Subject: Assembly machine for ball valve bodies

Hello,

We equip small valve makers and need an enclosed, floor-standing assembly machine, twelve a year, at about 30,000 euros each. An operator loads a brass body by hand. The machine puts in two 6 mm steel balls, closes the lip over them, smooths it and checks that both balls are there.

The body is Ø24 x 15 mm and weighs up to 60 g, with a Ø18 x 5 mm foot. Its bore is 6.2 mm. The lip around it is 0.2 mm thick and must close to about 5.7 mm. A body put in upside down must not be worked on, and a reject must never reach the good parts. These go into our 400 x 300 x 220 mm boxes, which we change while the machine runs.

We want 300 bodies an hour, allowing 4 s for each loading, and an hour's balls in one filling. The operator stands. The body should be set down 0.9 to 1.1 m above the floor, no more than 500 mm in from the machine's front edge. What stands by the loading place must survive a 100 N knock.

Hands must be protected to ISO 13855. Nothing may drop if power or air fails. We need access from both sides and the back for setting.

Floor space is 1.4 m wide by 1.6 m deep, not counting the box. Height is limited to 2.1 m and mass to 500 kg. There is 220 V, 50 Hz, with 300 W to spare, and air at 0.5 MPa. The halls are dry, 10 to 35 °C.

We assume you are a usual special-machine builder, with welding, machining and fitting in house, and outside suppliers for castings, mouldings, sheet metal, heat treatment, coating, and standard drives and controls.

Regards,
Purchasing

# The design

**What the body and the hand ask**

1. **Time.** 300 an hour is 12 s a body. Loading takes 4 s, so the machine has 8 s. All stations must therefore work at once.

2. **Seven jobs, eight places.** Load, two insertions, press, burnish, probe and unload make seven jobs. I choose a dial with eight places, one idle. A straight line would need as many nests again on its return run, and would carry rejects away from the operator. On the dial a reject stays in its nest and comes back to the hand.

3. **Nests.** They lie on Ø250, 96 mm apart (250 × sin 22.5°), twice their own diameter. The body's foot sits in a pocket. Upside down, the body stands 5 mm too high, and the upper of two load sensors sees it.

**Turning the dial, and what hangs over it**

4. **Indexer.** Dial and nests have about 0.053 kg·m². A 45° step in 0.5 s needs 4 × 0.785 / 0.5² = 12.6 rad/s², or 0.7 N·m. The bought actuator gives 12 N·m. I choose it for its crossed roller bearing and hollow shaft, not its torque.

5. **Star plate.** Separate posts for the heads would stand 380 mm high on the base plate and crowd the loading place. Instead, a fixed post passes up through the indexer and carries one 25 mm aluminium plate. A Ø30 pillar keeps it from turning. Three arms pushing at 140 N, 44 mm off centre, make at most 18.5 N·m, or 106 N at the pillar's 175 mm. With both ends held, it bends about 0.015 mm.

6. **Air or servo.** The price decides this. Thirteen motions run between two ends each, so they get air cylinders. Only the dial gets a servo.

**Two balls into a 6.2 mm bore**

7. **Accuracy.** When the fingers open, the ball's lowest 0.75 mm is already in the bore. The ball is 4.0 mm across at the rim, so the head may be 1.1 mm off. Guided air slides can hold that; the transfers are doweled to the star.

8. **Arms.** Each has an 80 mm transfer, a 25 mm lift and a two-jaw gripper. The lifted parts weigh about 0.75 kg, or 7.4 N, against 39 N from the 10 mm bore. The gripper's 14 N a jaw holds 2 × 0.15 × 14 = 4.2 N by friction; a 60 g body weighs 0.6 N. The three arms share most pieces, and the unloader's fingers are the inserters' turned round.

9. **Ball supply.** Balls need no orienting, so a vibratory bowl and its controller would be wasted money. Twelve air jets stir a turned bowl, whose floor falls 5° to a groove. A two-pocket shuttle releases one ball a stroke into one of two hoses. Blown hoses follow the moving heads; a rigid track could not.

**Closing the lip and proving it**

10. **Press.** A 32 mm bore at 0.5 MPa gives 402 N. I estimate 270 N for the lip, still to be tested. A hardened 60° cone turns it in. The press has its own steel column, so the star carries none of this force. The 15 mm thick head is 41 mm wide beside its first screw, and sees 402 × 69 / 1540 = 18 MPa there. An anvil 0.1 mm under the dial limits its sag.

11. **Burnishing.** A spring presses a 90° cupped blade on the lip with 38 N. With friction at 0.3 this takes 38 / sin 45° × 0.3 × 3.2 mm = 0.05 N·m; the 6 W gear motor gives 0.24.

12. **Probe.** A sprung rod rests on the upper ball and lifts a flag off a distance sensor. Two balls give a 3 mm gap, a missing one 1 mm. Only 2.7 to 3.3 passes.

**Keeping the hand out and the box outside**

13. **Loading opening.** A clear shield leaves one window at lower right. A 14 mm light curtain stands behind it, and two start buttons sit 523 mm apart on the shelf. For a 0.1 s stop, ISO 13855 asks 2000 × 0.1 = 200 mm. The nearest head is 264 mm behind the beams.

14. **Power or air lost.** Each cylinder has a 5/3 valve with pilot checks, which trap its air. The indexer has a brake.

15. **Guard.** I weld it from 30 × 2 mm steel tube. Set-back 20 mm bars let the panes lie flush, so doors close on a flat face. Panes are 5 mm acrylic: a 1.5 kg head at 0.2 m/s carries only 0.03 J. Their Ø7 holes let them grow around M5 screws.

16. **Good parts.** They slide down a 30° chute and through a bent Ø50 tube, too narrow for an arm, into the box outside.

17. **Deck.** It is 10 mm steel, 102 kg. At 20 mm the machine would weigh 512 kg, over the limit.

**Air, wires and bought units**

18. Bought: indexer and driver, gear motor, cylinders, valve terminal, air unit, sensors, curtain, safety relay, controller, touchscreen, hinges and catches.

19. Tubes and sensor leads run in tied bundles to the valve terminal on the deck. Slotted ducts take the start buttons' and the light curtain's cables to holes in the deck. The control panel faces a locked door in the base's rear.

**Making twelve a year**

No piece justifies a mould or die.
- Frames: sawn tube, welded, powder coated.
- Deck, covers, panes, chute: laser-cut, bent where needed.
- Most plates, blocks and arm pieces: aluminium, sawn, milled or laser-cut, anodised.
- Centre post, stems, bowl, quill: turned.
- Nests, fingers, ram, spin tool: steel, hardened where they wear.

**Putting it together and getting back in**

1. Weld and coat the base; fit panel, deck and bars.
2. Fit base plate, risers, driver and outfall tube.
3. Fit riser top with anvil, pillar and press column, then the indexer.
4. Fit unload table, dial and nests; set the load sensors and pin their plate; fit centre post and press.
5. Build arms and probe on the star, and lower it on.
6. Fit steady, spindle, feeder and ducts.
7. Lower the guard over all; glaze it and hang the doors.
8. Fit shelf and curtain, slide the shield down behind the left start button, and close the base.

Two side doors and two rear doors give access. For a belt change, the one motor spacer inside the belts comes out. Rail units unclip singly.

**Against the brief**

- Price: not costed. Air axes, the stirred bowl, shared arm pieces and untooled processes serve it.
- Rate: 4.9 s a cycle plus 4 s is about 400 an hour; to be tested.
- Balls for an hour: met; half full, the Ø144 × 27 mm well holds about 1,150, nearly two hours at 300 bodies. How evenly the jets feed them is to be tested.
- Lip closed to 5.7 mm and smoothed: to be tested.
- Ball check, upside-down bodies, rejects: provided for; to be tested.
- Box changed while running: met; it stands outside the guard, and parts come about 9 s apart.
- Loading height: met, the body's top is at 1,007 mm.
- Reach: met, 497 mm against 500. For this the shelf is only 105 mm deep. At 185 mm, with room for the buttons' cables behind their boxes, it would be 577, and using all 64 mm of spare safety distance would still leave 513. So the boxes stand 10 mm in front of the shield, and their cables leave sideways.
- Knock: to be tested. The load sensors' bracket sees only 100 × 134 / 700 = 19 MPa. On its thumb screw alone the sensor plate might swing, and until reset might overlook an upside-down body. So once the sensors are set, a 3 mm pin goes through plate and disc into the bracket, 13 mm from the screw. A knock on the plate's toe, 89 mm out, puts 100 × 89 / 13 = 685 N on the pin, or 97 MPa in shear. The front pick nest's hanger, also beside the hand, sees 100 × 130 / 600 = 22 MPa. Whether its two M4 screws keep the nest from turning, and whether one M5 screw holds the unloader's sensor rod, must be worked out before release; if not, they need dowels or a wider foot.
- ISO 13855: to be tested; the distance is enough if the 0.1 s stop is confirmed.
- Nothing drops: to be tested.
- Access: met, by door openings of 370 × 815 mm on the left, 670 × 815 on the right and 1,040 × 845 at the back.
- Size: met, 1,246 wide, 1,363 deep, 1,899 high over handles, tube, shelf and screw heads; the bow of the air line at the side adds under 20.
- Mass: about 410 kg, estimated; met.
- Supply: not shown yet. 0.9 A × 220 V plus 65 W at 24 V is about 263 W of the 300 before the power supply's losses, and the currents are estimates. The bought units' true draw must be added up, then measured over a cycle. Air at 0.5 MPa: enough for the lifts, 39 N against 7.4; the press's 402 N hangs on the lip test.
- Temperature: met by the panes, not by the front shield. From 20 to 35 °C the roof's corners move 0.65 mm in 1 mm of play. The front shield's two furthest holes draw 0.53 mm apart in 0.50 mm of play, with nothing left for errors in drilling. Its Ø5.5 holes must become Ø7 like the panes'; the model doesn't have this yet.

Weak spots still open: the tall sensor bracket stands close to the loading hand, and has its knock test to pass. The doors are frameless acrylic, stiffened only by a rib; how far they bend has to be calculated, and may call for a frame. Pane screws have no washers, and must get wide ones, as their 9.5 mm heads barely cover the Ø7 holes; so must the front shield's once its holes are Ø7. One I accept: filling the bowl means opening a door, which stops the machine.

design.py (build123d, millimetres) builds the pieces and their assembly, and ends with product, the parts list, where each made piece names the folder of its shop programs. Its other words: bodies: what moves as one, the first standing still; joins: how the copies of a body hold; joints: a tree, each at 0 in the pose drawn; stops: copies that meet at the end of a range; couples: gears, screws, belts and cables; springs: their two ends; cables: drawn only; order: each copy with the way it comes from, and how far; show: about six seconds of the product at work; beside: lies by the product; yearly: how many are made in a year; spec: the ratings, loads, sizes and flows of such a product; drives: what moves each axis; tools: tool points with their payload. Part 1 of 6:

FILE: design.py
"""Enclosed rotary assembly machine: an eight-place dial on a servo indexer, three air arms, press, spindle, probe and an air-stirred ball feeder."""
import math
from collections import defaultdict
from contextlib import contextmanager
from itertools import count

from build123d import *


UP, DOWN, EAST, WEST, NORTH, SOUTH = (0, 0, 1), (0, 0, -1), (1, 0, 0), (-1, 0, 0), (0, 1, 0), (0, -1, 0)
PITCH = {3: 0.5, 4: 0.7, 5: 0.8, 6: 1, 8: 1.25, 10: 1.5, 16: 2}
CLEARANCE = {3: 3.4, 4: 4.5, 5: 5.5, 6: 6.6, 8: 9, 10: 11}
COUNTERBORE = {4: (8, 4.5), 5: (10, 5.5), 6: (11, 6.5), 8: (15, 8.5)}  # diameter and depth for ISO 4762 heads
RIVET_NUTS = {4: (6, 9, 2), 5: (7, 10, 2), 6: (9, 13, 3)}  # flush rivet nuts: hole, length as set, wall
LONG_RIVET_NUT = (7, 11, 3)  # M5 in the base's thicker wall
RIVET_HEAD, RIVET_THREAD = 0.4, 1.25  # their countersink, and their thread in diameters
SPIGOT_PLAY, LEAD_IN, FINE_PITCH = 0.03, 0.5, 1.5
POST_TAP, ROD_TAP, POST_THREAD = 20, 12, 24  # depths of the threads in the ends of posts and rods
DOWEL, SMALL_DOWEL, OBLONG = (5, 20), (3, 10), 1.5  # ISO 2338, half in each piece; an oblong seat is so much longer than its dowel is thick


def grid(xs, ys):
    return [(x, y) for x in xs for y in ys]


def slope(degrees):
    return math.tan(math.radians(degrees))


def span(start, length):
    return (start, start + length)


def both(size):
    return (-size, size)


def polar(radius, degrees):
    return (radius * math.cos(math.radians(degrees)), radius * math.sin(math.radians(degrees)))


def ring(diameter, number, start=0):
    return [polar(diameter / 2, start + 360 * k / number) for k in range(number)]


def shifted(points, by):
    return [(x + by[0], y + by[1]) for x, y in points]


def turned_by(points, degrees):
    return [shifted([polar(x, degrees)], polar(y, degrees + 90))[0] for x, y in points]


def handed(points, hand):
    return [(x, hand * y) for x, y in points]


def level(points, z):
    return [(x, y, z) for x, y in points]


# ---------------------------------------------------------------- sizes: base and deck
WIDTH, DEPTH = 1100, 1200
DECK, DECK_T = 720, 10
BASE_TUBE, BASE_WALL, LEG_Z, FOOT_PLATE_T = 50, 3, 92, 16
BASE_RAIL_Z = (125, DECK - DECK_T - BASE_TUBE / 2)
BASE_BOLT_X, BEARER_Y = 400, (-190, 220)
COVER_H, COVER_T, COVER_INSET, FLOOR_T, FLOOR_DRAINS = 600, 1.2, 20, 1.5, grid(both(BASE_BOLT_X), both(450))
VENT_Y, VENT_COUNT, VENT_PITCH, VENT_SLOT = 170, 15, 20, (70, 6)
COVER_MID = sum(BASE_RAIL_Z) / 2
COVER_BOLTS = grid(both(BASE_BOLT_X), [z - COVER_MID for z in BASE_RAIL_Z])
MAIN_SWITCH_AT, MAINS_GLAND_AT, AIR_UNIT_AT, AIR_GLAND_AT = (250, 170), (420, -190), (-340, 90), (-480, 120)
AIR_UNIT_BOLTS = grid(both(45), [40])
PANEL_W, PANEL_T, DIN_L, DIN_Y = 880, 2, 700, (140, -80)  # control panel in the base
PANEL_SET_BACK, PANEL_DOOR_T, PANEL_HINGE_Y, LOCK_IN, LOCK_D, LOCK_FLATS = 130, 5, both(200), 25, 22, 20  # its door and lock
PANEL_DOOR_W = WIDTH - 2 * BASE_TUBE  # between the rear legs
DIN_BOLTS = grid(both(DIN_L / 2 - 10), [0])
DECK_PORT_D, PORT_X, PORT_Y, EARTH_AT = 60, 460, (-420, -80, 165, 405), (445, -510)
DECK_PORTS = grid(both(PORT_X), PORT_Y)
DECK_BAR_ROWS, DECK_BAR_W, DECK_BAR_H, DECK_BAR_L, DECK_SLOT = (-292, 52, 285, 515), 16, 10, 1036, 9
DECK_BAR_Y = [row + side * (DECK_BAR_W + DECK_SLOT) / 2 for row in DECK_BAR_ROWS for side in (-1, 1)]
DECK_BAR_BOLT_X, BED = 495, DECK + DECK_BAR_H
DUCT_W, DUCT_H, DUCT_WALL, DUCT_PITCH, DUCT_SLOT, DUCT_SLOT_Z = 55, 75, 2, 22, 9, (17, 67)
DUCT_X, SIDE_DUCT_Y, FRONT_DUCT_Y, FRONT_DUCT_L = 375, (-510, 540), -477, 690
SIDE_DUCT_L, SIDE_DUCT_MID = SIDE_DUCT_Y[1] - SIDE_DUCT_Y[0], sum(SIDE_DUCT_Y) / 2
SIDE_DUCT_BOLTS = grid([y - SIDE_DUCT_MID for y in (DECK_BAR_Y[0], DECK_BAR_Y[-2])], [0])
FRONT_DUCT_BOLTS = grid(both(300), [0])
VALVES_AT, VALVE_BOLTS, VALVE_COUNT, VALVE_PITCH = (0, 395), grid(both(145), [0]), 16, 16  # valve terminal

# ---------------------------------------------------------------- sizes: guard
TUBE, TUBE_WALL, GLAZING, PANE_T, PANE_GAP = 30, 2, 20, 5, 1
GUARD_H, OPENING, LOW_BAY_H = 1170, 500, 330
TOP = DECK + GUARD_H
SILL, EAVE = DECK + TUBE, TOP - TUBE
CLEAR_W, CLEAR_D, CLEAR_H = WIDTH - 2 * TUBE, DEPTH - 2 * TUBE, EAVE - SILL
SIDE_BAY_W, INNER_POST_X = (CLEAR_W - OPENING) / 2 - TUBE, (OPENING + TUBE) / 2
WAIST = SILL + LOW_BAY_H + TUBE  # top of the front's middle rail
LINTEL = WAIST + OPENING + TUBE  # top of the rail over the opening
HINGE_POST_Y, LATCH_POST_Y = 100, -300  # front faces of the posts in the sides
SIDE_LOW_H, REAR_LOW_H = 265, 235
LEFT_DOOR_BAY, RIGHT_DOOR_BAY = HINGE_POST_Y - LATCH_POST_Y - TUBE, HINGE_POST_Y + CLEAR_D / 2
LEFT_FRONT_BAY, REAR_SIDE_BAY = LATCH_POST_Y + CLEAR_D / 2, CLEAR_D / 2 - HINGE_POST_Y - TUBE
# Windows: width, height, screws up the uprights from the bottom, screws along the cross bars from the middle.
LOW_SIDE = (SIDE_BAY_W, LOW_BAY_H, (10, 165, 320), ())
LOW_CENTRE = (OPENING, LOW_BAY_H, (10, 320), (0,))
SCREEN_BAY = (SIDE_BAY_W, EAVE - WAIST, (10, 265, 443, 613, 740), ())
TALL_BAY = (SIDE_BAY_W, EAVE - WAIST, (10, 265, 475, 740), ())
TOP_BAY = (OPENING, EAVE - LINTEL, (10, 210), (0,))
LEFT_FRONT = (LEFT_FRONT_BAY, CLEAR_H, (10, 370, 740, 1100), ())
REAR_SIDE = (REAR_SIDE_BAY, CLEAR_H, LEFT_FRONT[2], ())
LEFT_LOW = (LEFT_DOOR_BAY, SIDE_LOW_H, (10, 255), ())
RIGHT_LOW = (RIGHT_DOOR_BAY, SIDE_LOW_H, LEFT_LOW[2], (0,))
REAR_LOW = (CLEAR_W, REAR_LOW_H, (10, 225), (0,))
ROOF_BOLTS = grid(both((WIDTH - TUBE) / 2), (-520, 0, 520))
LUG_SIZE, LUG_T, LUGS = (40, 30), 5, grid(both(430), both(CLEAR_D / 2 - 15))  # lugs that hold the guard down
# Studs and screws that hold an earth wire and nothing else: on the base, the guard and each cover
BASE_EARTH_AT, GUARD_EARTH_AT = (300, BASE_TUBE - DEPTH / 2, BASE_RAIL_Z[0]), (CLEAR_W / 2, -480, DECK + TUBE / 2)
COVER_EARTH_AT, DOOR_EARTH_AT = (330, 170), (-45, -100)
EARTH_STUD_L, STUD_FLANGE_T, TOOTHED_T, EARTH_SCREW_L = 12, 0.8, 0.6, 16
PANE_HOLE = 7  # round M5 screws: a pane can grow 1 mm each way from its middle, which is 30 K on the longest
HOOK_X, HOOK_DROP, HOOK_R = -135, 48, 17.5
HINGE_Z, HINGE_L, HINGE_BOLT, HINGE_PIN_OUT, DOOR_BOLT_X, DOOR_GAP = (1205, 1705), 85, 32.5, 10, 17, 2
HINGE_BOLT_Z = [z + dz for z in HINGE_Z for dz in both(HINGE_BOLT)]
DOOR_LAP, DOOR_TOP, DOOR_SWING = 20, EAVE + 15, 110
HANDLE_Z, HANDLE_SPAN, HANDLE_OUT, HANDLE_D, HANDLE_BEND = 1515, 130, 48, 10, 20
# Doors: reach from the hinge line, bottom edge, handle from the hinge line, width of the opening that it shuts.
RIGHT_DOOR = (RIGHT_DOOR_BAY + DOOR_LAP, SILL + SIDE_LOW_H + TUBE - DOOR_LAP, RIGHT_DOOR_BAY - 40, RIGHT_DOOR_BAY)
LEFT_DOOR = (LEFT_DOOR_BAY + DOOR_LAP, RIGHT_DOOR[1], LEFT_DOOR_BAY - 30, LEFT_DOOR_BAY)
REAR_DOOR = (CLEAR_W / 2 - DOOR_GAP, SILL + REAR_LOW_H + TUBE - DOOR_LAP, CLEAR_W / 2 - 31, CLEAR_W / 2)
# Each door has a catch with a safety switch at both its free corners, and a clear rib along its free edge
CATCH_IN, CATCH_BOLT, CATCH_H, STRIKE_T, STRIKE_BOLT, STRIKE_HOLE, RIB_SIZE, RIB_IN = 40, 12, 15, 4, 10, 3.6, (10, 30, 800), 10
LEFT_CATCH_Y, RIGHT_CATCH_Y = (HINGE_POST_Y - bay + CATCH_IN for bay in (LEFT_DOOR_BAY, RIGHT_DOOR_BAY))
SCREEN_AT, SCREEN_SIZE, SCREEN_T, SCREEN_BODY, SCREEN_MASK, SCREEN_LCD = (-403, 1638), (212, 152), 12, (186, 116), (157, 115), (126, 95)
SCREEN_BOLTS, SCREEN_LAMPS, SCREEN_OFFSET = grid(both(75), both(69)), grid([-88], (23, 46)), (3, 1)
STOP_AT, STOP_BOX, STOP_BOX_H, STOP_BOLTS, STOP_CABLE_AT = (-438, 1360), 55, 45, [(-18, 18), (18, -18)], (-488, 1294)
GROMMET_D, GLAND_THREAD = 9, 10
SHELF_SIZE, SHELF_T, SHELF_Z = (780, 105), 10, 1095  # its front edge is the machine's, less than 500 from the loaded nest
BRACKET_T, BRACKET_FLANGE, BRACKET_H, BRACKET_REACH = 3, 28, 112, 95
BRACKET_BOLT_Z, BRACKET_BOLT_OUT = (1005, 1070), (30, 80)
BOX_H, BOX_DEPTH, BOX_OUT, START_BOX_W, START_X, RESET_BOX_W, RESET_X, BUTTON_PITCH = 40, 60, 70, 55, (-205, 318), 70, -333, 35
BOX_BOLTS, BOX_TAP, BUTTON_HOLE, BEZEL_H = [(-18, 20), (18, -20)], 13, 22, 8  # 22 mm button holes to IEC 60947-5-1
CURTAIN_X, CURTAIN_Z, CURTAIN_L, CURTAIN_EAR = 245, 1367, 486, 228
STAND_OFF, LEFT_CLIP_Z, RIGHT_CLIP_Z, TOP_CLIP_X = 25, (1243, 1530), (1421, 1546), 138
SIDE_CLIPS = grid([-INNER_POST_X], LEFT_CLIP_Z) + grid([INNER_POST_X], RIGHT_CLIP_Z)
TOP_CLIPS = grid(both(TOP_CLIP_X), [LINTEL - TUBE / 2])
SHIELD_HALF, SHIELD_Z, LOADING_WINDOW = 280, (1125, 1638), (36, 1355)

# ---------------------------------------------------------------- sizes: risers and indexer
CENTRE = (35, -120)  # the dial's axis
PLATE_T, PLATE_X, PLATE_Y, PLATE_EAR = 15, (-90, 285), (-250, 303), 28
PLATE_TOP = BED + PLATE_T
PLATE_BOLTS = grid([x - PLATE_EAR / 2 for x in PLATE_X], DECK_BAR_ROWS[:1]) + grid((-65, 245), DECK_BAR_ROWS[2:3])
RISER_POST, RISER_H, LID_T = 32, 125, 20
LID_Z = PLATE_TOP + RISER_H
LID_TOP = LID_Z + LID_T
LID_X, LID_Y, LID_CABLE_AT, LID_EARTH_AT = (-125, 80), (-100, 192), (45, 80), (-112, -30)  # from the dial's axis, as are all places on the riser's top
RISER_POSTS = [(-108, -82), (63, -82), (-52, 174), (63, 174)]
FILTER_Z, FILTER_ENDS, FILTER_AXIS, FILTER_BOLTS = 826, (-44, 40), 13, [(-11, 22), (11, -22)]  # the air filter on the front right post
STATIONS = 8
STEP = 360 / STATIONS
INDEXER_SQUARE, INDEXER_FLANGE_T, INDEXER_BOLTS, INDEXER_D, INDEXER_H = 120, 15, grid(both(45), both(45)), 80, 80
INDEXER_TAIL, INDEXER_HOLLOW, INDEXER_PILOT, INDEXER_TABLE_T, TAIL_BOLTS = (72, 28), 27, (36, 5), 14, ring(56, 3, 90)
INDEXER_PLUGS = [(x, INDEXER_D / 2 + 15, 35) for x in both(10)]  # motor and encoder
DRIVER_AT, DRIVER_SIZE, DRIVER_BOLTS, DRIVER_PLUGS = (22, 2), (120, 56, 60), grid(both(66), [0]), ((-48, 30), (-32, 16), (-18, 40))
DIAL_Z, DIAL_D, DIAL_T, DIAL_BORE, DIAL_BOLTS, DIAL_DOWEL = LID_TOP + INDEXER_H, 300, 15, 45, ring(62, 6), polar(31, 30)
NEST_R, NEST_H, NEST_POCKET, NEST_BOLTS, BALL = 125, 12, 6, grid([0], both(18)), 6
# The work is the customer's brass valve body, 24 across, with a 6.2 bore 13 deep for two balls over a 3 mm passage
# It stands on its shoulder, with its foot in the nest; upside down it stays on top of the nest, a foot's height too high
WORK_H, WORK_FOOT = 15, (18, 5)
WORK_Z = DIAL_Z + DIAL_T + NEST_H - WORK_FOOT[1]
WORK_TOP = WORK_Z + WORK_H
BALLS_DOWN = 1.8  # the upper of its two balls lies so far under the rim
LIP_D, LIP_H, LIP_SQUEEZE = 6.6, 1.5, 0.5  # the thin lip that is closed over the balls stands in a groove, 13 across, in the body's face
RAM_CONE, SPIN_CUP = (7.8, 60), (8, 90)  # mouth and angle of the hollow in the ram's and the spin tool's nose
RAM_MEETS, CUP_MEETS = (round((mouth - LIP_D) / 2 / slope(angle / 2), 2) for mouth, angle in (RAM_CONE, SPIN_CUP))  # their depth on first touching the lip
OVERTRAVEL = 2  # stroke that press, spindle and probe have left when they meet the work
STAR_Z, STAR_T, STAR_SLOT, STAR_ARM, PILLAR_AT, PILLAR_D = DIAL_Z + 155, 25, 54, 42, (0, 175), 30  # STAR_ARM: from the axis to the arms' front edge
STAR_TOP = STAR_Z + STAR_T
DOWEL_R = 9.5  # the dowels in the ends of pillar and press column, from their middle
POST_SEAT, POST_STUD, FOOT_FLANGE_T = -6, 18, 10  # the centre post's shoulder from the indexer's underside, and its thread
POST_Z = LID_TOP - INDEXER_TAIL[1] + POST_SEAT - POST_STUD
SIDE_RISER_X, SIDE_RISER_Y, SIDE_RISER_H, SIDE_RISER_FEET = (150, 230), -190, 95, both(42)
SIDE_PLATE_X, SIDE_PLATE_T, TABLE_COLUMNS = (129, 247), 25, grid((174, 216), [-201])
COLUMN_W, COLUMN_BORE, COLUMN_SLOT = 40, 10, ((4, 0), (4, 4), (10, 4), (10, 7), (5, 12))  # half a T-slot: from its middle, and under the face
TABLE_Z, TABLE_T, TABLE_X, TABLE_Y = DIAL_Z - 15, 12, (135, 290), (-278, -150)
TABLE_TOP = TABLE_Z + TABLE_T
CHUTE_W, CHUTE_WALL, CHUTE_T, CHUTE_REACH, CHUTE_SLOPE = 44, 22, 2, 105, 30
CHUTE_BLOCK, CHUTE_TOE, CHUTE_BOLTS, CHUTE_BLOCK_BOLTS = (38, 42), 6, grid(both(11), [-34]), grid(both(11), [-24])
CHUTE_BACK = 48  # how far the chute runs up its block
# Finished parts fall through a funnel and a tube, too long and narrow for an arm, into a bin outside the base
OUTFALL_D, OUTFALL_WALL, OUTFALL_Y, OUTFALL_TOP, OUTFALL_KNEE, OUTFALL_BEND, OUTFALL_RUN = 50, 2, -36, 875, 590, 120, 385
FUNNEL_SOCKET, BIN_AT, BIN_SIZE = 15, (770, OUTFALL_Y), (400, 300, 220)
LOAD_AT, SENSOR_L = shifted([polar(NEST_R, -STEP)], CENTRE)[0], 50  # the nest that is loaded by hand
LOAD_BRACKET_AT, LOAD_BRACKET, LOAD_BRACKET_FEET = (161, -257), (42, 134, 10), both(12)
SWIVEL_Z, SWIVEL_DISC, SWIVEL_W, SWIVEL_T, SPLITTER_Z, SPLITTER_BOLTS = 1066, (36, 12), 36, 8, 1074, grid([0], both(5))
SWIVEL_PIN, SWIVEL_PIN_AT = (3, 28), (0, -13)  # through plate and disc into the bracket; from the swivel's pivot
# One sensor sees a body, the other one that stands too high; from the swivel's pivot
LOAD_SENSORS = shifted([(9, -5), (-5, 2.5)], (round(LOAD_AT[0] - LOAD_BRACKET_AT[0]), WORK_TOP - SWIVEL_Z))
SENSOR_ROD_D, SENSOR_ROD_L, UNLOAD_ROD_AT = 12, 185, (277, -159)
ROD_CLAMP, ROD_CLAMP_BOLTS = ((-11, 25), (-12, 28), 25), (-3, 12)  # from the rod's axis
TILT_PLATE, TILT_AT, TILT, TILT_SENSOR, TILT_BOLTS = ((-11, 19), (-22, 58), 6), (0, 46), 30, (18, 44, 14), grid([0], (-10, 6))  # from the rod's top

# ---------------------------------------------------------------- sizes: stations
# Guided air slides: width, body height, table length, end block, stroke.
TRANSFER, LIFT, PROBE_SLIDE, GATE_SLIDE = (40, 22, 55, 10, 80), (36, 20, 40, 6, 25), (36, 20, 40, 6, 20), (36, 20, 40, 6, 15)
SLIDE_TABLE_T, TABLE_BOLTS, SLIDE_BOLTS, TRANSFER_BOLT_R = 12, grid([0], both(12)), grid(both(22), [0]), (45, 90)
TRANSFER_DOWEL_R, TABLE_DOWELS = (35, 100), grid([-18], both(14))
TRANSFER_Y, TOOL_BLOCK, BACK_PLATE_T, BACK_PLATE_W, CARRIAGE_T = 44, 44, 8, 40, 10
HEAD_REACH = TOOL_BLOCK / 2 + LIFT[1] + SLIDE_TABLE_T + BACK_PLATE_T / 2  # from the carriage to the tool
TRANSFER_R, PICK_R = NEST_R + TRANSFER[4] / 2 - HEAD_REACH, NEST_R + TRANSFER[4]
CHUTE_AT = (CENTRE[0] + PICK_R, TABLE_Y[1])
OUTFALL_AT = (CHUTE_AT[0], OUTFALL_Y)
CARRIAGE_TOP = STAR_Z - TRANSFER[1] - SLIDE_TABLE_T
TOOL_Z, GUIDE_Z, GUIDE_T, HOSE_BEHIND, HOSE_D = STAR_Z + 3, STAR_Z + 75, 12, 14, 10
LIFT_Z = TOOL_Z + LIFT[4] / 2
STEM_L, STEM_SHANK, GRIPPER_H, JAW_R, JAW_TRAVEL, JAW_DROP, FINGER_BASE, FINGER_H = 46, 12, 32, 11, 3, 5, 4, 15
STEM_FLAT, GRIPPER_SHANK, GRIPPER_SCREW_Z, FLAT_DEPTH = (16, 36), (8, 10), 5, 0.5  # set screws on flats clock stem and gripper
CAGE_PIN, CAGE_PIN_SINK = (3, 20), 8  # it stands between an inserter's fingers, over the ball
FINGER_W, FINGER_BLADE, FINGER_HEEL = 6, (-6, -3), (-4.05, 2)  # from its screw: the blade's two faces, the heel's face and height
GRIP = JAW_R + FINGER_BLADE[0] - BALL / 2  # a jaw's travel until it grips a ball or a body
# Arms, all drawn out: angle, the side on which the transfer slide lies, height of the tool, how far the stem is let down, where its slot in the star begins.
ARMS = {"front": (-90, 1, 0, 0, 44), "left": (180, -1, 0, 0, 44), "unload": (0, 1, LIFT[4], 8, 58)}
DOG_SIZE, DOG_ENDS, DOG_OUT, DOG_BOLTS = (10, 6), (-26, 40), 26.5, both(13)  # the stop dog on an inserter's lift table, from the table's middle
STAY_Z, STAY_T = GUIDE_Z - 20, 8
ELBOW_AXIS, ELBOW_REACH = 5.5, 16
PORT_BLOCK_X, PORT_BLOCK, PORT_BLOCK_BOLTS, PORT_WAYS = -117, (20, 55, 28), grid(both(5), [-6]), ((-17, 6), (-40, 18))  # ways: under its top, out from the star
THROTTLE_PLATE_AT, THROTTLE_PLATE, THROTTLE_PLATE_BOLTS = (-58, -56), (24, 48, 8), both(6)
INLINE_AT, INLINE_TILT, INLINE_L, INLINE_T, INLINE_BOLTS = grid([0], (-15, -34)), -24, 44, 12, grid(both(5.5), [-7])
PICK_Z, PICK_H, PICK_W, PICK_BOLTS = DIAL_Z + 25, 27, 25, grid([4], (30, 40))  # pick nests
HANGER_AT, HANGER_SIZE, HANGER_BOLTS, NEST_ARM_T = (138, 72), (25, 12), grid(both(6.5), [0]), 8
BALL_WAY, BLOW_WAY, FITTING_THREAD, BLOW_THREAD = BALL + 0.5, 3.5, (12, 7.5), (5, 4)  # push-in fittings for hoses and blow tubes
# A steel tube on the carriage takes the ball from its hose, and slopes down to its seat in the pick nest
DROP_WALL, DROP_SLOPE, DROP_BEND, PICK_SEAT_Z, PICK_MOUTH, VENT_GAP = 1.5, 40, 20, 14.25, 12, 1.5
ARM_SENSOR_AT, ARM_SENSOR, SENSOR_BOLTS = (162, STAR_TOP + 4), (28, 36, 12), grid(both(7), [-10])
PRESS_ANGLE, PRESS_THROAT, PRESS_COLUMN, PRESS_BOLTS, PRESS_HEAD_Z, PRESS_HEAD_T = 135, 80, (30, 44), grid([0], both(11)), DIAL_Z + 70, 15
PRESS_AT = polar(NEST_R, PRESS_ANGLE)
PRESS_DOWELS = grid(both(DOWEL_R), [0])
PRESS_STROKE, PRESS_BODY, PRESS_CYLINDER_BOLTS, PRESS_ROD_OUT, ANVIL_GAP = 25, (45, 58), grid(both(17), both(17)), 7, 0.1
# Two tie anchors on the press head's side carry the arms' tubes and leads over the dial; their ends and slot are from their screw
ANCHOR_SCREWS, ANCHOR_ENDS, ANCHOR_H, ANCHOR_SLOT_Y, ANCHOR_SLOT = grid([25], (-6, 60)), (-14, 7), 7, -9, (5, 3)
VALVE_BLOCK_AT, VALVE_BLOCK, VALVE_BLOCK_BOLTS = (-59, 66), (38, 26, 20), grid([0], both(8))  # on the star; it sets the press's force and speed
PROBE_AT, PROBE_REACH = polar(NEST_R, STEP), 23  # from its slide's table to the rod
PROBE_PLATE_T, PROBE_Z, PROBE_BLOCK_H, PROBE_GIVE, PROBE_SPRING_L = 10, STAR_Z - 41, 24, 4, 20
PROBE_BOLTS, PROBE_SENSOR_BEHIND, PROBE_GAP = both(10), 13, 1
SENSOR_RELIEF, FLAG_D = (16, 3), 38  # the inductive sensor's face stands free of the bronze, and wholly under the flag
PROBE_BACK = PROBE_PLATE_T + PROBE_SLIDE[1] + SLIDE_TABLE_T + PROBE_REACH
STRIP_AT, STRIP_HEADING, STRIP_SLANT, STRIP_W, STRIP_T, STRIP_LEGS = (70, 48), 50, 25, 14, 1.5, (20, 40, 21)  # from its lower bend; foot, slant, tab
STRIP_RUN, STRIP_RISE = polar(STRIP_LEGS[1], STRIP_SLANT)
STRIP_PADS, STRIP_BOLTS, FLAG_SENSOR = (-12, STRIP_RUN + 12), grid(both(4), [0]), (18, 38, 22)
SPINDLE_AT, DRIVE_AT = (CENTRE[0], CENTRE[1] + NEST_R), (158, 110)
RAISER_Z, RAISER_SIZE, RAISER_PLATE_T, RAISER_STROKE, RAISER_BOLTS, RAISER_TOP_BOLTS = 1150, (84, 36, 62), 10, 25, grid(both(16), [10]), grid(both(36), [0])
STAND_W, STAND_T, STAND_FEET = 80, 20, both(25)
SPINDLE_PLATE_Z, SPINDLE_PLATE_T = RAISER_Z + RAISER_SIZE[2] + RAISER_PLATE_T + OVERTRAVEL, 12
GEARHEAD_BOLTS, GEARHEAD_SHAFT, SPACER_L = ring(70, 4, 45), (0, -10), 50  # 60 mm gearhead
QUILL_D, QUILL_BOLTS, QUILL_FLANGE_T, QUILL_DROP, SPINDLE_BEARING = 36, ring(46, 3, 90), 6, 74, (8, 22, 7)  # 608 bearings
# The spin tool floats on a spring and is driven by a cross pin; its nose is a blade, whose two edges burnish the closed lip
SPIN_TOOL_L, SPIN_TOOL_SOCKET, SPIN_SPRING_L, SPIN_FLOAT, SPIN_PIN_Z, SPIN_BLADE = 40, 30, 12, 3, 31, (2, 3)
SPIN_PIN, SPIN_GUIDE = (3, 20), (7.96, 24)
SPIN_PIN_PLAY = 0.4  # the spring pin, to ISO 8752, takes the size and place of its drilled hole, and slides freely in the spindle's slot
SPIN_TOOL_Z = WORK_TOP - CUP_MEETS
SPINDLE_Z = (SPIN_TOOL_Z + SPIN_TOOL_L - SPIN_TOOL_SOCKET + SPIN_SPRING_L, 1298)
SHEAVE_R, ROUND_BELT_D, SHEAVE_GROOVES = 15, 4, (16, 31)
# The steady: two knobs clamp an acetal guide for the quill to two cheeks on the star. Across from the spindle's axis, up from the star.
STEADY_GUIDE, STEADY_PLAY, KNOB_AT, KNOB_D = (72, 48, 16), 0.1, (27, 50), 24
CHEEK_X, CHEEK_HEAD, CHEEK_FOOT, CHEEK_T, CHEEK_BOLTS = (35, 47), (20, 20), (62, 8), 20, grid([55], both(5))
CHEEK_Y = NEST_R - (STEADY_GUIDE[1] + CHEEK_T) / 2

# ---------------------------------------------------------------- sizes: feeder
FEEDER_POST_AT, FEEDER_POST_D, BOWL_AT = (-240, 200), 50, (-285, 200)
FOOT_X, FOOT_Y, FOOT_T, FOOT_BOLTS = (-330, -130), (36, 301), 30, grid((-315, -145), DECK_BAR_ROWS[1:3])
SOCKET_BOLTS, SOCKET_FLANGE_T, SOCKET_SCREW_Z = ring(120, 4, 45), 12, (35, 80)
FEEDER_Z, FEEDER_X, FEEDER_Y = 1295, (-380, -112), (90, 300)
FEEDER_TOP = FEEDER_Z + PLATE_T
BOWL_POST, BOWL_POSTS = (10, 120), ring(160, 4, -60)
BOWL_Z = FEEDER_TOP + BOWL_POST[1]
BOWL_D, BOWL_H, RIM_T, RIM_BOLTS, FILLER_D, VENT_D = 174, 45, 12, ring(160, 8), 70, 5
# The floor falls to a groove, which runs on through the wall; jets of air on both sides of it keep the heap of balls loose
WELL_D, WELL_DEPTH, FALL, GROOVE_D, GROOVE_SINK, GROOVE_START = 144, 27, 5, 8, 2, 10
JETS, JET_D, JET_L, PORT_TAP = grid(range(-20, 56, 15), both(14)), 0.8, 3, 5.5
PORT_DRILL_R, DRILL_POINT = (5 - PITCH[5]) / 2, 118  # each port ends in its drill's cone, which leads into the jet
JET_PORT_DEPTHS = [round(BOWL_H - WELL_DEPTH - x * slope(FALL) - JET_L, 1) for x, _ in JETS]
OUTLET_Z = round(BOWL_H - (WELL_DEPTH + GROOVE_SINK + GROOVE_D / 2) / math.cos(math.radians(FALL)) - BOWL_D / 2 * slope(FALL), 1)  # the groove's floor where it leaves
MANIFOLD_AT, MANIFOLD_SIZE, MANIFOLD_BOLTS, THROTTLE_H = (-288, 172), (112, 36, 30), grid(both(51), [0]), 34
MANIFOLD_PORTS = [(x + 3 * side, 9 * side) for x, side in grid(range(-38, 38, 15), both(1))]
TRACK_ROD_AT, TRACK_ROD = (-147, 115), (6, 230)
GATE_X, SHUTTLE_W, SHUTTLE_T, GATE_BLOCK_X, GATE_BLOCK_Z, GATE_COVER_T = -160, 14, 8, (-37, 25), (-30, 33), 8
GATE_WAY, OUTLET_STEP, SHUTTLE_PLAY = 8, 1, 0.15  # the gate's way starts a step below the outlet, so that no ball meets an edge
TRACK_Z = round(BOWL_Z + OUTLET_Z - OUTLET_STEP + (GATE_BLOCK_X[0] + SHUTTLE_W / 2) * slope(FALL) + BALL / 2, 1)  # a ball's centre at the shuttle
GATE_SLIDE_Z = TRACK_Z + 70
GATE_DEPTH = GATE_SLIDE[1] + SLIDE_TABLE_T + SHUTTLE_T
UPRIGHT_X, UPRIGHT_Y, UPRIGHT_H = (-190, -115), BOWL_AT[1] + GATE_DEPTH - SHUTTLE_T / 2, 230
GATE_POST_X, GATE_POST, GATE_POST_BOLTS, GATE_POST_FEET = -141, (20, 30, 100), (44, 84), grid([0], both(8))
GATE_POST_AT = (GATE_POST_X, UPRIGHT_Y + PLATE_T + GATE_POST[1] / 2)
GATE_BOLTS, GATE_PORTS = [(-22, 22), (16, -20)], grid([(BALL - SHUTTLE_W) / 2], both(GATE_SLIDE[4]))
BLOW_VALVE_BOLTS, BLOW_VALVE_AXIS = both(10), 27
BLOW_VALVES = [((FEEDER_X[1], 120), EAST), ((FEEDER_X[1], 165), EAST), ((-322, FEEDER_Y[0]), SOUTH)]  # for the two hoses, and for the jets
FEEDER_EDGE_HOLES = (-237, -198, -178)

# ---------------------------------------------------------------- sizes: turned pieces
# Steps outside, bores and grooves, each as (diameter, from, to) along the axis; root: the inside corners' radius on hardened pieces;
# mouth: width and depth of a long lead-in to the upper bore.
QUILL_SEAT = SPINDLE_BEARING[1] - 0.01  # M7 to ISO 286
POST_FOOT = dict(outside=[(40, POST_SEAT - POST_STUD, -FOOT_FLANGE_T), (70, -FOOT_FLANGE_T, 0), (INDEXER_PILOT[0] - SPIGOT_PLAY, 0, INDEXER_PILOT[1] - 1)],
                 bores=[(24, POST_SEAT, INDEXER_PILOT[1] - 1)])
POST_STEPS = (DIAL_Z + DIAL_T + 3 - POST_Z, STAR_Z - POST_Z)
CENTRE_POST = dict(outside=[(16, 0, POST_STUD), (24 - SPIGOT_PLAY, POST_STUD, POST_STEPS[0]), (40, *POST_STEPS),
                            (24 - SPIGOT_PLAY, POST_STEPS[1], POST_STEPS[1] + 10)],
                   grooves=[(13, POST_STUD - 4, POST_STUD)])
NEST = dict(outside=[(11.98, -10, 0), (48, 0, NEST_H)], bores=[(WORK_FOOT[0] + 0.2, NEST_H - NEST_POCKET, NEST_H)], root=0.5, mouth=(1.2, 3))
ANVIL = dict(outside=[(25, 0, DIAL_Z - ANVIL_GAP - LID_TOP - 6), (20, DIAL_Z - ANVIL_GAP - LID_TOP - 6, DIAL_Z - ANVIL_GAP - LID_TOP)], root=1.5)
RAM_L = PRESS_HEAD_Z + PRESS_HEAD_T - PRESS_ROD_OUT - PRESS_STROKE - WORK_TOP + LIP_H + OVERTRAVEL
RAM = dict(outside=[(10, -RAM_L, 6 - RAM_L), (12, 6 - RAM_L, 0), (8, 0, 12)], grooves=[(6, 0, 2.5)])
STEM = dict(outside=[(30, -STEM_L, 0), (STEM_SHANK - SPIGOT_PLAY, 0, 70)])
STEM_COLLAR = dict(outside=[(20, 0, 22)], bores=[(STEM_SHANK, 0, 22)])
PROBE_ROD_L = PROBE_Z - PROBE_SLIDE[4] / 2 - PROBE_BLOCK_H / 2 - WORK_TOP + BALLS_DOWN + OVERTRAVEL
PROBE_ROD = dict(outside=[(4, -PROBE_ROD_L, 8 - PROBE_ROD_L), (10, 8 - PROBE_ROD_L, -PROBE_SPRING_L), (8, -PROBE_SPRING_L, -PROBE_GIVE),
                          (5.96, -PROBE_GIVE, PROBE_BLOCK_H + 10)])
PROBE_FLAG = dict(outside=[(FLAG_D, 0, 8)], bores=[(6, 0, 8)])
QUILL = dict(outside=[(QUILL_D - SPIGOT_PLAY, -QUILL_DROP, 0), (56, 0, QUILL_FLANGE_T)],
             bores=[(QUILL_SEAT, -QUILL_DROP, 7 - QUILL_DROP), (18, 7 - QUILL_DROP, QUILL_FLANGE_T - 7), (QUILL_SEAT, QUILL_FLANGE_T - 7, QUILL_FLANGE_T)])
SHEAVE = dict(outside=[(12, 0, 10), (2 * SHEAVE_R, 10, 37)], bores=[(8, 0, 37)])
SPINDLE_COLLAR = dict(outside=[(20, -10, -2), (12, -2, 0)], bores=[(8, -10, 0)])
SPIN_TOOL = dict(outside=[(10, 0, 6), (20, 6, SPIN_TOOL_L)], root=1.5)
FUNNEL = dict(outside=[(60, -FUNNEL_SOCKET, 0), (84, 0, 30)], bores=[(OUTFALL_D + 0.4, -FUNNEL_SOCKET, 0), (OUTFALL_D - 2 * OUTFALL_WALL - 1, 0, 30)], mouth=(17, 26))
POST_SOCKET = dict(outside=[(150, 0, SOCKET_FLANGE_T), (80, SOCKET_FLANGE_T, 110)], bores=[(FEEDER_POST_D + 0.1, 0, 110)])
BOWL_BLANK = dict(outside=[(BOWL_D, 0, BOWL_H)])
BOWL_RIM = dict(outside=[(BOWL_D + 6, 0, 7), (BOWL_D - 3, 7, RIM_T)], bores=[(FILLER_D, 0, RIM_T)])
BOWL_LID = dict(outside=[(FILLER_D - 0.5, -10, 0), (90, 0, 15)], bores=[(VENT_D, -10, 15)])


# ---------------------------------------------------------------- features
def facing(origin, way, along=None):
    """A place whose +Z points along way."""
    return Plane(origin, x_dir=along, z_dir=way).location


def block(xs, ys, zs, mode=Mode.ADD):
    with Locations((sum(xs) / 2, sum(ys) / 2, sum(zs) / 2)):
        Box(abs(xs[1] - xs[0]), abs(ys[1] - ys[0]), abs(zs[1] - zs[0]), mode=mode)


def bosses(points, way, d, height):
    with Locations(*[facing(p, way) for p in points]):
        Cylinder(d / 2, height, align=(Align.CENTER, Align.CENTER, Align.MIN))


def holes(points, way, d, depth):
    """Holes into a face that looks along way."""
    if points:
        with Locations(*[facing(p, way) for p in points]):
            Cylinder(d / 2, depth, align=(Align.CENTER, Align.CENTER, Align.MAX), mode=Mode.SUBTRACT)


def cones(points, way, d, depth):
    with Locations(*[facing(p, way) for p in points]):
        Cone(d / 2 - depth, d / 2, depth, align=(Align.CENTER, Align.CENTER, Align.MAX), mode=Mode.SUBTRACT)


def blind_threads(points, way, m, depth):
    holes(points, way, m, depth)
    holes(points, way, m - PITCH[m], depth + 3 * PITCH[m])


def counterbored(points, way, m, depth):
    holes(points, way, CLEARANCE[m], depth)
    holes(points, way, *COUNTERBORE[m])


def countersunk(points, way, m, depth):
    holes(points, way, CLEARANCE[m], depth)
    cones(points, way, 2.24 * m, 0.62 * m)


def seats(points, way, d, depth):
    """Reamed or bored holes with a lead-in."""
    holes(points, way, d, depth)
    cones(points, way, d + 2 * LEAD_IN, LEAD_IN)


def dowel_seats(points, way, dowel):
    """Blind seats for half a dowel's length."""
    seats(points, way, dowel[0], dowel[1] / 2 + 1)


def hollow_nose(z, mouth, angle):
    """A cone sunk into the lower end of a turned piece."""
    revolved([(0, z), (mouth / 2, z), (0, z + mouth / 2 / slope(angle / 2))], Mode.SUBTRACT)


def rivet_holes(points, way, m, sizes=None):
    d, _, wall = sizes or RIVET_NUTS[m]
    if points:
        holes(points, way, d, wall)
        cones(points, way, d + 2 * RIVET_HEAD, RIVET_HEAD)


def oblong_seat(at, way, along, size):
    """It holds a dowel only across, so that this goes in beside another dowel or a spigot."""
    d, length = size
    with BuildSketch(Plane(at, x_dir=along, z_dir=way)) as slot:
        SlotOverall(d + OBLONG, d + SPIGOT_PLAY)
    extrude(slot.sketch, amount=-length / 2 - 1, mode=Mode.SUBTRACT)


def dowel_pair(points, way, along, size=SMALL_DOWEL):
    dowel_seats(points[:1], way, size)
    oblong_seat(points[1], way, along, size)


def air_ports(points, way, depth=PORT_TAP + 2):
    """M5 ports, drilled on to a depth."""
    holes(points, way, 5, PORT_TAP)
    holes(points, way, 5 - PITCH[5], depth)


def turned_outline(outside, bores=(), mouth=None):
    """The (radius, z) corners of a turned piece; every outer corner has its lead-in."""
    start, end = outside[0][1], outside[-1][2]
    inner = [(d / 2, z) for d, z0, z1 in reversed(bores) for z in (z1, z0)]
    if not bores or bores[-1][2] < end:
        inner = [(0, end)] + [(0, z) for _, z in inner[:1]] + inner
    if not bores or bores[0][1] > start:
        inner = inner + [(0, z) for r, z in inner[-1:] if r] + [(0, start)]
    corners = [Vector(p) for p in [(d / 2, z) for d, z0, z1 in outside for z in (z0, z1)] + inner]
    outline = []
    for before, corner, after in zip(corners[-1:] + corners, corners, corners[1:] + corners[:1]):
        a, b = corner - before, after - corner
        if mouth and corner == Vector(bores[-1][0] / 2, end):
            outline += [corner + Vector(mouth[0], 0), corner - Vector(0, mouth[1])]
        elif corner.X and a.cross(b).Z > 0 and min(a.length, b.length) > 1.2:
            outline += [corner - a.normalized() * LEAD_IN, corner + b.normalized() * LEAD_IN]
        else:
            outline.append(corner)
    return [(p.X, p.Y) for p in outline]


def revolved(corners, mode=Mode.ADD, root=0):
    with BuildSketch(Plane.XZ) as section:
        Polygon(*corners, align=None)
        if root:
            turns = zip(corners[-1:] + corners, corners, corners[1:] + corners[:1])
            hollow = [b for a, b, c in turns if (Vector(b) - Vector(a)).cross(Vector(c) - Vector(b)).Z < 0]
            fillet([section.vertices().sort_by_distance(corner)[0] for corner in hollow], root)
    revolve(section.sketch, Axis.Z, mode=mode)


def turned(sizes):
    revolved(turned_outline(sizes["outside"], sizes.get("bores", ()), sizes.get("mouth")), root=sizes.get("root", 0))
    for d, z0, z1 in sizes.get("grooves", ()):
        outer = max(step[0] for step in sizes["outside"]) / 2
        revolved([(d / 2, z0), (outer, z0), (outer, z1), (d / 2, z1)], Mode.SUBTRACT)


def plate(xs, ys, thickness, corner=3, z=0):
    with BuildSketch(Plane.XY.offset(z)) as outline:
        with Locations((sum(xs) / 2, sum(ys) / 2)):
            RectangleRounded(xs[1] - xs[0], ys[1] - ys[0], corner)
    extrude(outline.sketch, amount=thickness)


def centred_plate(size, thickness, corner=3, z=0):
    plate(both(size[0] / 2), both(size[1] / 2), thickness, corner, z)


def square_tube(size, wall, length, outer=(), upper=(), lower=(), inner=(), m=5):
    """A tube along X with holes for rivet nuts in its outer (+Z), upper (+Y), lower and inner walls; those underneath are M4."""
    half = size / 2
    with BuildPart() as tube:
        with BuildSketch(Plane.YZ):
            RectangleRounded(size, size, 1.5 * wall)
            RectangleRounded(size - 2 * wall, size - 2 * wall, 0.5 * wall, mode=Mode.SUBTRACT)
        extrude(amount=length / 2, both=True)
        rivet_holes([(x, 0, half) for x in outer], UP, m)
        rivet_holes([(x, 0, -half) for x in inner], DOWN, m)
        rivet_holes([(x, half, 0) for x in upper], NORTH, m)
        rivet_holes([(x, -half, 0) for x in lower], SOUTH, 4)
    return tube.part


def sleeve(d, bore, length):
    with BuildPart() as tube:
        bosses([(0, 0, 0)], UP, d, length)
        holes([(0, 0, length)], UP, bore, length)
    return tube.part


def knee_tube(d, wall, top, drop, fall, length, radius):
    """It comes down the Z axis from top, and after a drop turns toward +X to fall at an angle for a length."""
    run, rise = polar(length, -fall)
    with BuildPart() as tube:
        with BuildLine():
            FilletPolyline((0, 0, top), (0, 0, top - drop), (run, 0, top - drop + rise), radius=radius)
        with BuildSketch(Plane.XY.offset(top)):
            Circle(d / 2)
            Circle(d / 2 - wall, mode=Mode.SUBTRACT)
        sweep()
    return tube.part


def tapped_rod(d, length, m, depth):
    with BuildPart() as rod:
        turned(dict(outside=[(d, 0, length)]))
        blind_threads([(0, 0, length)], UP, m, depth)
        blind_threads([(0, 0, 0)], DOWN, m, depth)
    return rod.part


# ---------------------------------------------------------------- base and deck
def make_leg():
    return square_tube(BASE_TUBE, BASE_WALL, DECK - DECK_T - LEG_Z)


PANEL_HINGE_BOLTS = [y + dy for y in PANEL_HINGE_Y for dy in both(HINGE_BOLT)]


def make_hinge_leg():
    length = DECK - DECK_T - LEG_Z
    with BuildPart() as leg:
        add(make_leg())
        rivet_holes([(COVER_MID + y - LEG_Z - length / 2, (BASE_TUBE - TUBE) / 2, BASE_TUBE / 2) for y in PANEL_HINGE_BOLTS], UP, 5, LONG_RIVET_NUT)
    return leg.part


def make_base_cross_rail():
    return square_tube(BASE_TUBE, BASE_WALL, WIDTH - 2 * BASE_TUBE, outer=both(BASE_BOLT_X), inner=both(BASE_BOLT_X), m=6)


def make_base_side_rail():
    return square_tube(BASE_TUBE, BASE_WALL, DEPTH - 2 * BASE_TUBE, outer=both(BASE_BOLT_X), m=6)


def make_foot_plate():
    with BuildPart() as foot:
        centred_plate((BASE_TUBE, BASE_TUBE), FOOT_PLATE_T, 1.5 * BASE_WALL)
        holes([(0, 0, FOOT_PLATE_T)], UP, 16, FOOT_PLATE_T)
    return foot.part


def make_base_floor():
    with BuildPart() as floor:
        with BuildSketch():
            Rectangle(WIDTH - BASE_TUBE, DEPTH - BASE_TUBE)
            with Locations(*grid(both(WIDTH / 2), both(DEPTH / 2))):
                RectangleRounded(2 * BASE_TUBE + 2, 2 * BASE_TUBE + 2, 3, mode=Mode.SUBTRACT)
        extrude(amount=FLOOR_T)
        holes(level(FLOOR_DRAINS, FLOOR_T), UP, CLEARANCE[6], FLOOR_T)
    return floor.part


def base_cover(span):
    centred_plate((span - 2 * COVER_INSET, COVER_H), COVER_T, 6)
    holes(level(COVER_BOLTS, COVER_T), UP, CLEARANCE[6], COVER_T)
    holes(level([COVER_EARTH_AT], COVER_T), UP, CLEARANCE[5], COVER_T)


def keyed_collar(play, zs, mode=Mode.ADD):
    """The 22 mm mounting of IEC 60947-5-1, with its key."""
    with Locations((0, 0, sum(zs) / 2)):
        Cylinder(BUTTON_HOLE / 2 + play, zs[1] - zs[0], mode=mode)
    block(both(1.5 + play), (0, BUTTON_HOLE / 2 + 1.7 + play), zs, mode)


def vents(middle, thickness):
    with BuildSketch() as slots:
        with Locations(*grid([middle], both(VENT_Y))):
            with GridLocations(VENT_PITCH, 0, VENT_COUNT, 1):
                SlotOverall(*VENT_SLOT, rotation=90)
    extrude(slots.sketch, amount=thickness, mode=Mode.SUBTRACT)


def make_vented_cover():
    with BuildPart() as cover:
        base_cover(WIDTH)
        vents(0, COVER_T)
    return cover.part


LOCK_AT = (LOCK_IN - PANEL_DOOR_W, 0)


def make_panel_door():
    """Drawn from its hinge line; it laps the far leg and both rails."""
    with BuildPart() as leaf:
        plate((-PANEL_DOOR_W - DOOR_LAP, -DOOR_GAP), both(COVER_H / 2), PANEL_DOOR_T, 6)
        holes(level([*grid([-DOOR_BOLT_X], PANEL_HINGE_BOLTS), DOOR_EARTH_AT], PANEL_DOOR_T), UP, CLEARANCE[5], PANEL_DOOR_T)
        vents(-PANEL_DOOR_W / 2, PANEL_DOOR_T)
        with BuildSketch():
            with Locations(LOCK_AT):
                Circle(LOCK_D / 2 + 0.2)
                Rectangle(LOCK_FLATS + 0.4, 2 * LOCK_D, mode=Mode.INTERSECT)
        extrude(amount=PANEL_DOOR_T, mode=Mode.SUBTRACT)
    return leaf.part


def make_panel_spacer():
    return sleeve(20, 10, PANEL_SET_BACK)


def make_plain_cover():
    with BuildPart() as cover:
        base_cover(DEPTH)
    return cover.part


def make_supply_cover():
    with BuildPart() as cover:
        base_cover(DEPTH)
        with Locations(MAIN_SWITCH_AT):
            keyed_collar(0.2, (0, COVER_T), Mode.SUBTRACT)
        holes(level([MAINS_GLAND_AT, AIR_GLAND_AT], COVER_T), UP, 16.4, COVER_T)
        holes(level(shifted(AIR_UNIT_BOLTS, AIR_UNIT_AT), COVER_T), UP, CLEARANCE[5], COVER_T)
        with BuildSketch():
            with Locations((OUTFALL_Y, OUTFALL_KNEE - (WIDTH / 2 - OUTFALL_AT[0]) * slope(CHUTE_SLOPE) - COVER_MID)):
                SlotOverall(OUTFALL_D + 16, OUTFALL_D + 6, rotation=90)
        extrude(amount=COVER_T, mode=Mode.SUBTRACT)
    return cover.part


def make_control_panel():
    with BuildPart() as panel:
        centred_plate((PANEL_W, COVER_H), PANEL_T, 6)
        holes(level(COVER_BOLTS, PANEL_T), UP, CLEARANCE[6], PANEL_T)
        rivet_holes([(x, y, PANEL_T) for x, _ in DIN_BOLTS for y in DIN_Y], UP, 4)
    return panel.part

def make_deck():
    with BuildPart() as deck:
        centred_plate((WIDTH, DEPTH), DECK_T, 6)
        holes(level(DECK_PORTS, DECK_T), UP, DECK_PORT_D, DECK_T)
        holes(level([OUTFALL_AT], DECK_T), UP, OUTFALL_D + 3, DECK_T)
        holes(level(grid(both(BASE_BOLT_X), BEARER_Y), DECK_T), UP, CLEARANCE[6], DECK_T)
        holes(level(PLATE_BOLTS + FOOT_BOLTS, DECK_T), UP, 8, DECK_T)
        holes(level(LUGS, DECK_T), UP, 6, DECK_T)
        holes(level(grid(both(DECK_BAR_BOLT_X), DECK_BAR_Y), DECK_T), UP, 5, DECK_T)
        holes(level(shifted(FRONT_DUCT_BOLTS, (0, FRONT_DUCT_Y)) + shifted(VALVE_BOLTS, VALVES_AT) + [EARTH_AT], DECK_T), UP, 5, DECK_T)
    return deck.part


def make_deck_bar():
    """Laid in pairs; the stations are bolted down through the slot between them."""
    with BuildPart() as bar:
        block(both(DECK_BAR_L / 2), both(DECK_BAR_W / 2), (0, DECK_BAR_H))
        countersunk([(x, 0, DECK_BAR_H) for x in both(DECK_BAR_BOLT_X)], UP, 5, DECK_BAR_H)
        holes([(x, 0, DECK_BAR_H) for x in both(DUCT_X)], UP, 5, DECK_BAR_H)
    return bar.part


def make_duct_spacer():
    return sleeve(16, 6, DECK_BAR_H)


# ---------------------------------------------------------------- guard frame
def guard_tube(length, **tapped):
    return square_tube(TUBE, TUBE_WALL, length, **tapped)


def guard_post(heights):
    return guard_tube(CLEAR_H, outer=[z - SILL - CLEAR_H / 2 for z in heights])


def make_front_corner_post():
    return guard_tube(GUARD_H)


def make_rear_corner_post():
    return guard_tube(GUARD_H, outer=[z - DECK - GUARD_H / 2 for z in HINGE_BOLT_Z])


def make_left_inner_post():
    return guard_post([*BRACKET_BOLT_Z, *LEFT_CLIP_Z, CURTAIN_Z - CURTAIN_EAR, CURTAIN_Z + CURTAIN_EAR])


def make_right_inner_post():
    return guard_post([*BRACKET_BOLT_Z, *RIGHT_CLIP_Z, CURTAIN_Z - CURTAIN_EAR, CURTAIN_Z + CURTAIN_EAR])


def make_hinge_post():
    return guard_post(HINGE_BOLT_Z)


def make_latch_post():
    return guard_post([])


def catch_screws(*places):
    return [x + dx for x in places for dx in both(CATCH_BOLT)]


def make_cross_rail():
    return guard_tube(CLEAR_W)


def make_rear_top_rail():
    return guard_tube(CLEAR_W, lower=catch_screws(*both(CATCH_IN)))


def make_rear_door_rail():
    return guard_tube(CLEAR_W, upper=catch_screws(*both(CATCH_IN)), m=4)


def make_roof_rail():
    return guard_tube(CLEAR_W, lower=[HOOK_X])


def make_side_sill():
    return guard_tube(CLEAR_D)


def top_rail(catch):
    return guard_tube(CLEAR_D, upper=sorted({y for _, y in ROOF_BOLTS}), lower=catch_screws(catch))


def make_side_top_rail():
    return top_rail(LEFT_CATCH_Y)


def make_right_top_rail():
    return top_rail(RIGHT_CATCH_Y)


def make_short_waist_rail():
    return guard_tube(SIDE_BAY_W)


def make_centre_waist_rail():
    return guard_tube(OPENING)


def make_lintel():
    return guard_tube(OPENING, outer=both(TOP_CLIP_X))


def make_left_door_rail():
    return guard_tube(LEFT_DOOR_BAY, upper=catch_screws(LEFT_DOOR_BAY / 2 - CATCH_IN), m=4)


def make_right_door_rail():
    return guard_tube(RIGHT_DOOR_BAY, upper=catch_screws(CATCH_IN - RIGHT_DOOR_BAY / 2), m=4)


def make_guard_lug():
    with BuildPart() as lug:
        centred_plate(LUG_SIZE, LUG_T, 2)
        holes([(0, 0, LUG_T)], UP, CLEARANCE[6], LUG_T)
    return lug.part


# ---------------------------------------------------------------- glazing
def glazing_upright(window):
    _, height, screws, _ = window
    return square_tube(GLAZING, TUBE_WALL, height, outer=[z - height / 2 for z in screws])


def glazing_bar(window):
    width, _, _, screws = window
    return square_tube(GLAZING, TUBE_WALL, width - 2 * GLAZING, outer=screws)


def window_screws(window):
    width, height, up, across = window
    return grid(both((width - GLAZING) / 2), [z - height / 2 for z in up]) + grid(across, both((height - GLAZING) / 2))


def glaze(window):
    centred_plate([size - 2 * PANE_GAP for size in window[:2]], PANE_T, 2)
    holes(level(window_screws(window), PANE_T), UP, PANE_HOLE, PANE_T)


def pane(window):
    with BuildPart() as sheet:
        glaze(window)
    return sheet.part


def make_low_side_upright():
    return glazing_upright(LOW_SIDE)


def make_low_centre_upright():
    return glazing_upright(LOW_CENTRE)


def make_screen_upright():
    return glazing_upright(SCREEN_BAY)


def make_tall_upright():
    return glazing_upright(TALL_BAY)


def make_top_upright():
    return glazing_upright(TOP_BAY)


def make_full_upright():
    return glazing_upright(LEFT_FRONT)


def make_door_bay_upright():
    return glazing_upright(LEFT_LOW)


def make_rear_low_upright():
    return glazing_upright(REAR_LOW)


def make_side_bay_bar():
    return glazing_bar(LOW_SIDE)


def make_centre_bar():
    return glazing_bar(LOW_CENTRE)


def make_left_front_bar():
    return glazing_bar(LEFT_FRONT)


def make_rear_side_bar():
    return glazing_bar(REAR_SIDE)


def make_left_low_bar():
    return glazing_bar(LEFT_LOW)


def make_right_low_bar():
    return glazing_bar(RIGHT_LOW)


def make_rear_low_bar():
    return glazing_bar(REAR_LOW)


def make_low_side_pane():
    return pane(LOW_SIDE)


def make_low_centre_pane():
    return pane(LOW_CENTRE)


def make_tall_pane():
    return pane(TALL_BAY)


def make_top_pane():
    return pane(TOP_BAY)


def make_left_front_pane():
    return pane(LEFT_FRONT)


def make_rear_side_pane():
    return pane(REAR_SIDE)


def make_left_low_pane():
    return pane(LEFT_LOW)


def make_right_low_pane():
    return pane(RIGHT_LOW)


def make_rear_low_pane():
    return pane(REAR_LOW)


def make_screen_pane():
    middle = (INNER_POST_X + (TUBE + SIDE_BAY_W) / 2, -(WAIST + EAVE) / 2)
    with BuildPart() as sheet:
        glaze(SCREEN_BAY)
        with BuildSketch():
            with Locations(*shifted([SCREEN_AT], middle)):
                RectangleRounded(SCREEN_BODY[0] + 2, SCREEN_BODY[1] + 2, 4)
        extrude(amount=PANE_T, mode=Mode.SUBTRACT)
        holes(level(shifted(shifted(SCREEN_BOLTS, SCREEN_AT) + shifted(STOP_BOLTS, STOP_AT), middle), PANE_T), UP, CLEARANCE[4], PANE_T)
        holes(level(shifted([STOP_CABLE_AT], middle), PANE_T), UP, GROMMET_D, PANE_T)
    return sheet.part


def make_roof():
    with BuildPart() as roof:
        centred_plate((WIDTH, DEPTH), PANE_T)
        holes(level(ROOF_BOLTS, PANE_T), UP, PANE_HOLE, PANE_T)
    return roof.part


def door_screws(sizes):
    """Hinge screws and handle screws, from the hinge line and the floor."""
    return grid([-DOOR_BOLT_X], HINGE_BOLT_Z), grid([-sizes[2]], [HANDLE_Z + dz for dz in both(HANDLE_SPAN / 2)])


def strike_screws(sizes):
    _, bottom, _, bay = sizes
    return grid([CATCH_IN - bay + dx for dx in both(STRIKE_BOLT)], (EAVE - CATCH_H / 2, bottom + DOOR_LAP + CATCH_H / 2))


def door(sizes):
    reach, bottom, *_ = sizes
    with BuildPart() as leaf:
        plate((-reach, -DOOR_GAP), (bottom - HANDLE_Z, DOOR_TOP - HANDLE_Z), PANE_T)
        holes(level(shifted(sum(door_screws(sizes), []), (0, -HANDLE_Z)), PANE_T), UP, CLEARANCE[5], PANE_T)
        holes(level(shifted(strike_screws(sizes), (0, -HANDLE_Z)), PANE_T), UP, STRIKE_HOLE, PANE_T)
    return leaf.part


def make_door_rib():
    """Its long edge is cemented to the door."""
    thickness, depth, length = RIB_SIZE
    with BuildPart() as rib:
        with BuildSketch() as outline:
            Rectangle(length, depth, align=(Align.CENTER, Align.MIN))
            fillet(outline.vertices().group_by(Axis.Y)[-1], 20)
        extrude(amount=thickness)
    return rib.part


def make_right_door():
    return door(RIGHT_DOOR)


def make_left_door():
    return door(LEFT_DOOR)


def make_rear_door():
    return door(REAR_DOOR)


def make_handle():
    half = HANDLE_SPAN / 2
    with BuildPart() as handle:
        with BuildLine():
            FilletPolyline((0, -half, 0), (0, -half, HANDLE_OUT), (0, half, HANDLE_OUT), (0, half, 0), radius=HANDLE_BEND)
        with BuildSketch(Plane((0, -half, 0))):
            Circle(HANDLE_D / 2)
        sweep()
        blind_threads([(0, y, 0) for y in both(half)], DOWN, 5, 10)
    return handle.part


def make_front_shield():
    """Covers the opening but for the loading window at lower right."""
    (low, high), (x, z) = SHIELD_Z, LOADING_WINDOW
    with BuildPart() as shield:
        with BuildSketch() as outline:
            Polygon((-SHIELD_HALF, low), (x, low), (x, z), (SHIELD_HALF, z), (SHIELD_HALF, high), (-SHIELD_HALF, high), align=None)
            fillet(outline.vertices(), 4)
        extrude(amount=PANE_T)
        holes(level(SIDE_CLIPS + TOP_CLIPS, PANE_T), UP, CLEARANCE[5], PANE_T)
    return shield.part


def stand_off(height):
    with BuildPart() as clip:
        block(both(10), both(height / 2), (0, STAND_OFF))
        holes([(0, 0, STAND_OFF)], UP, CLEARANCE[5], STAND_OFF)
    return clip.part


def make_side_clip():
    return stand_off(15)


def make_top_clip():
    return stand_off(25)
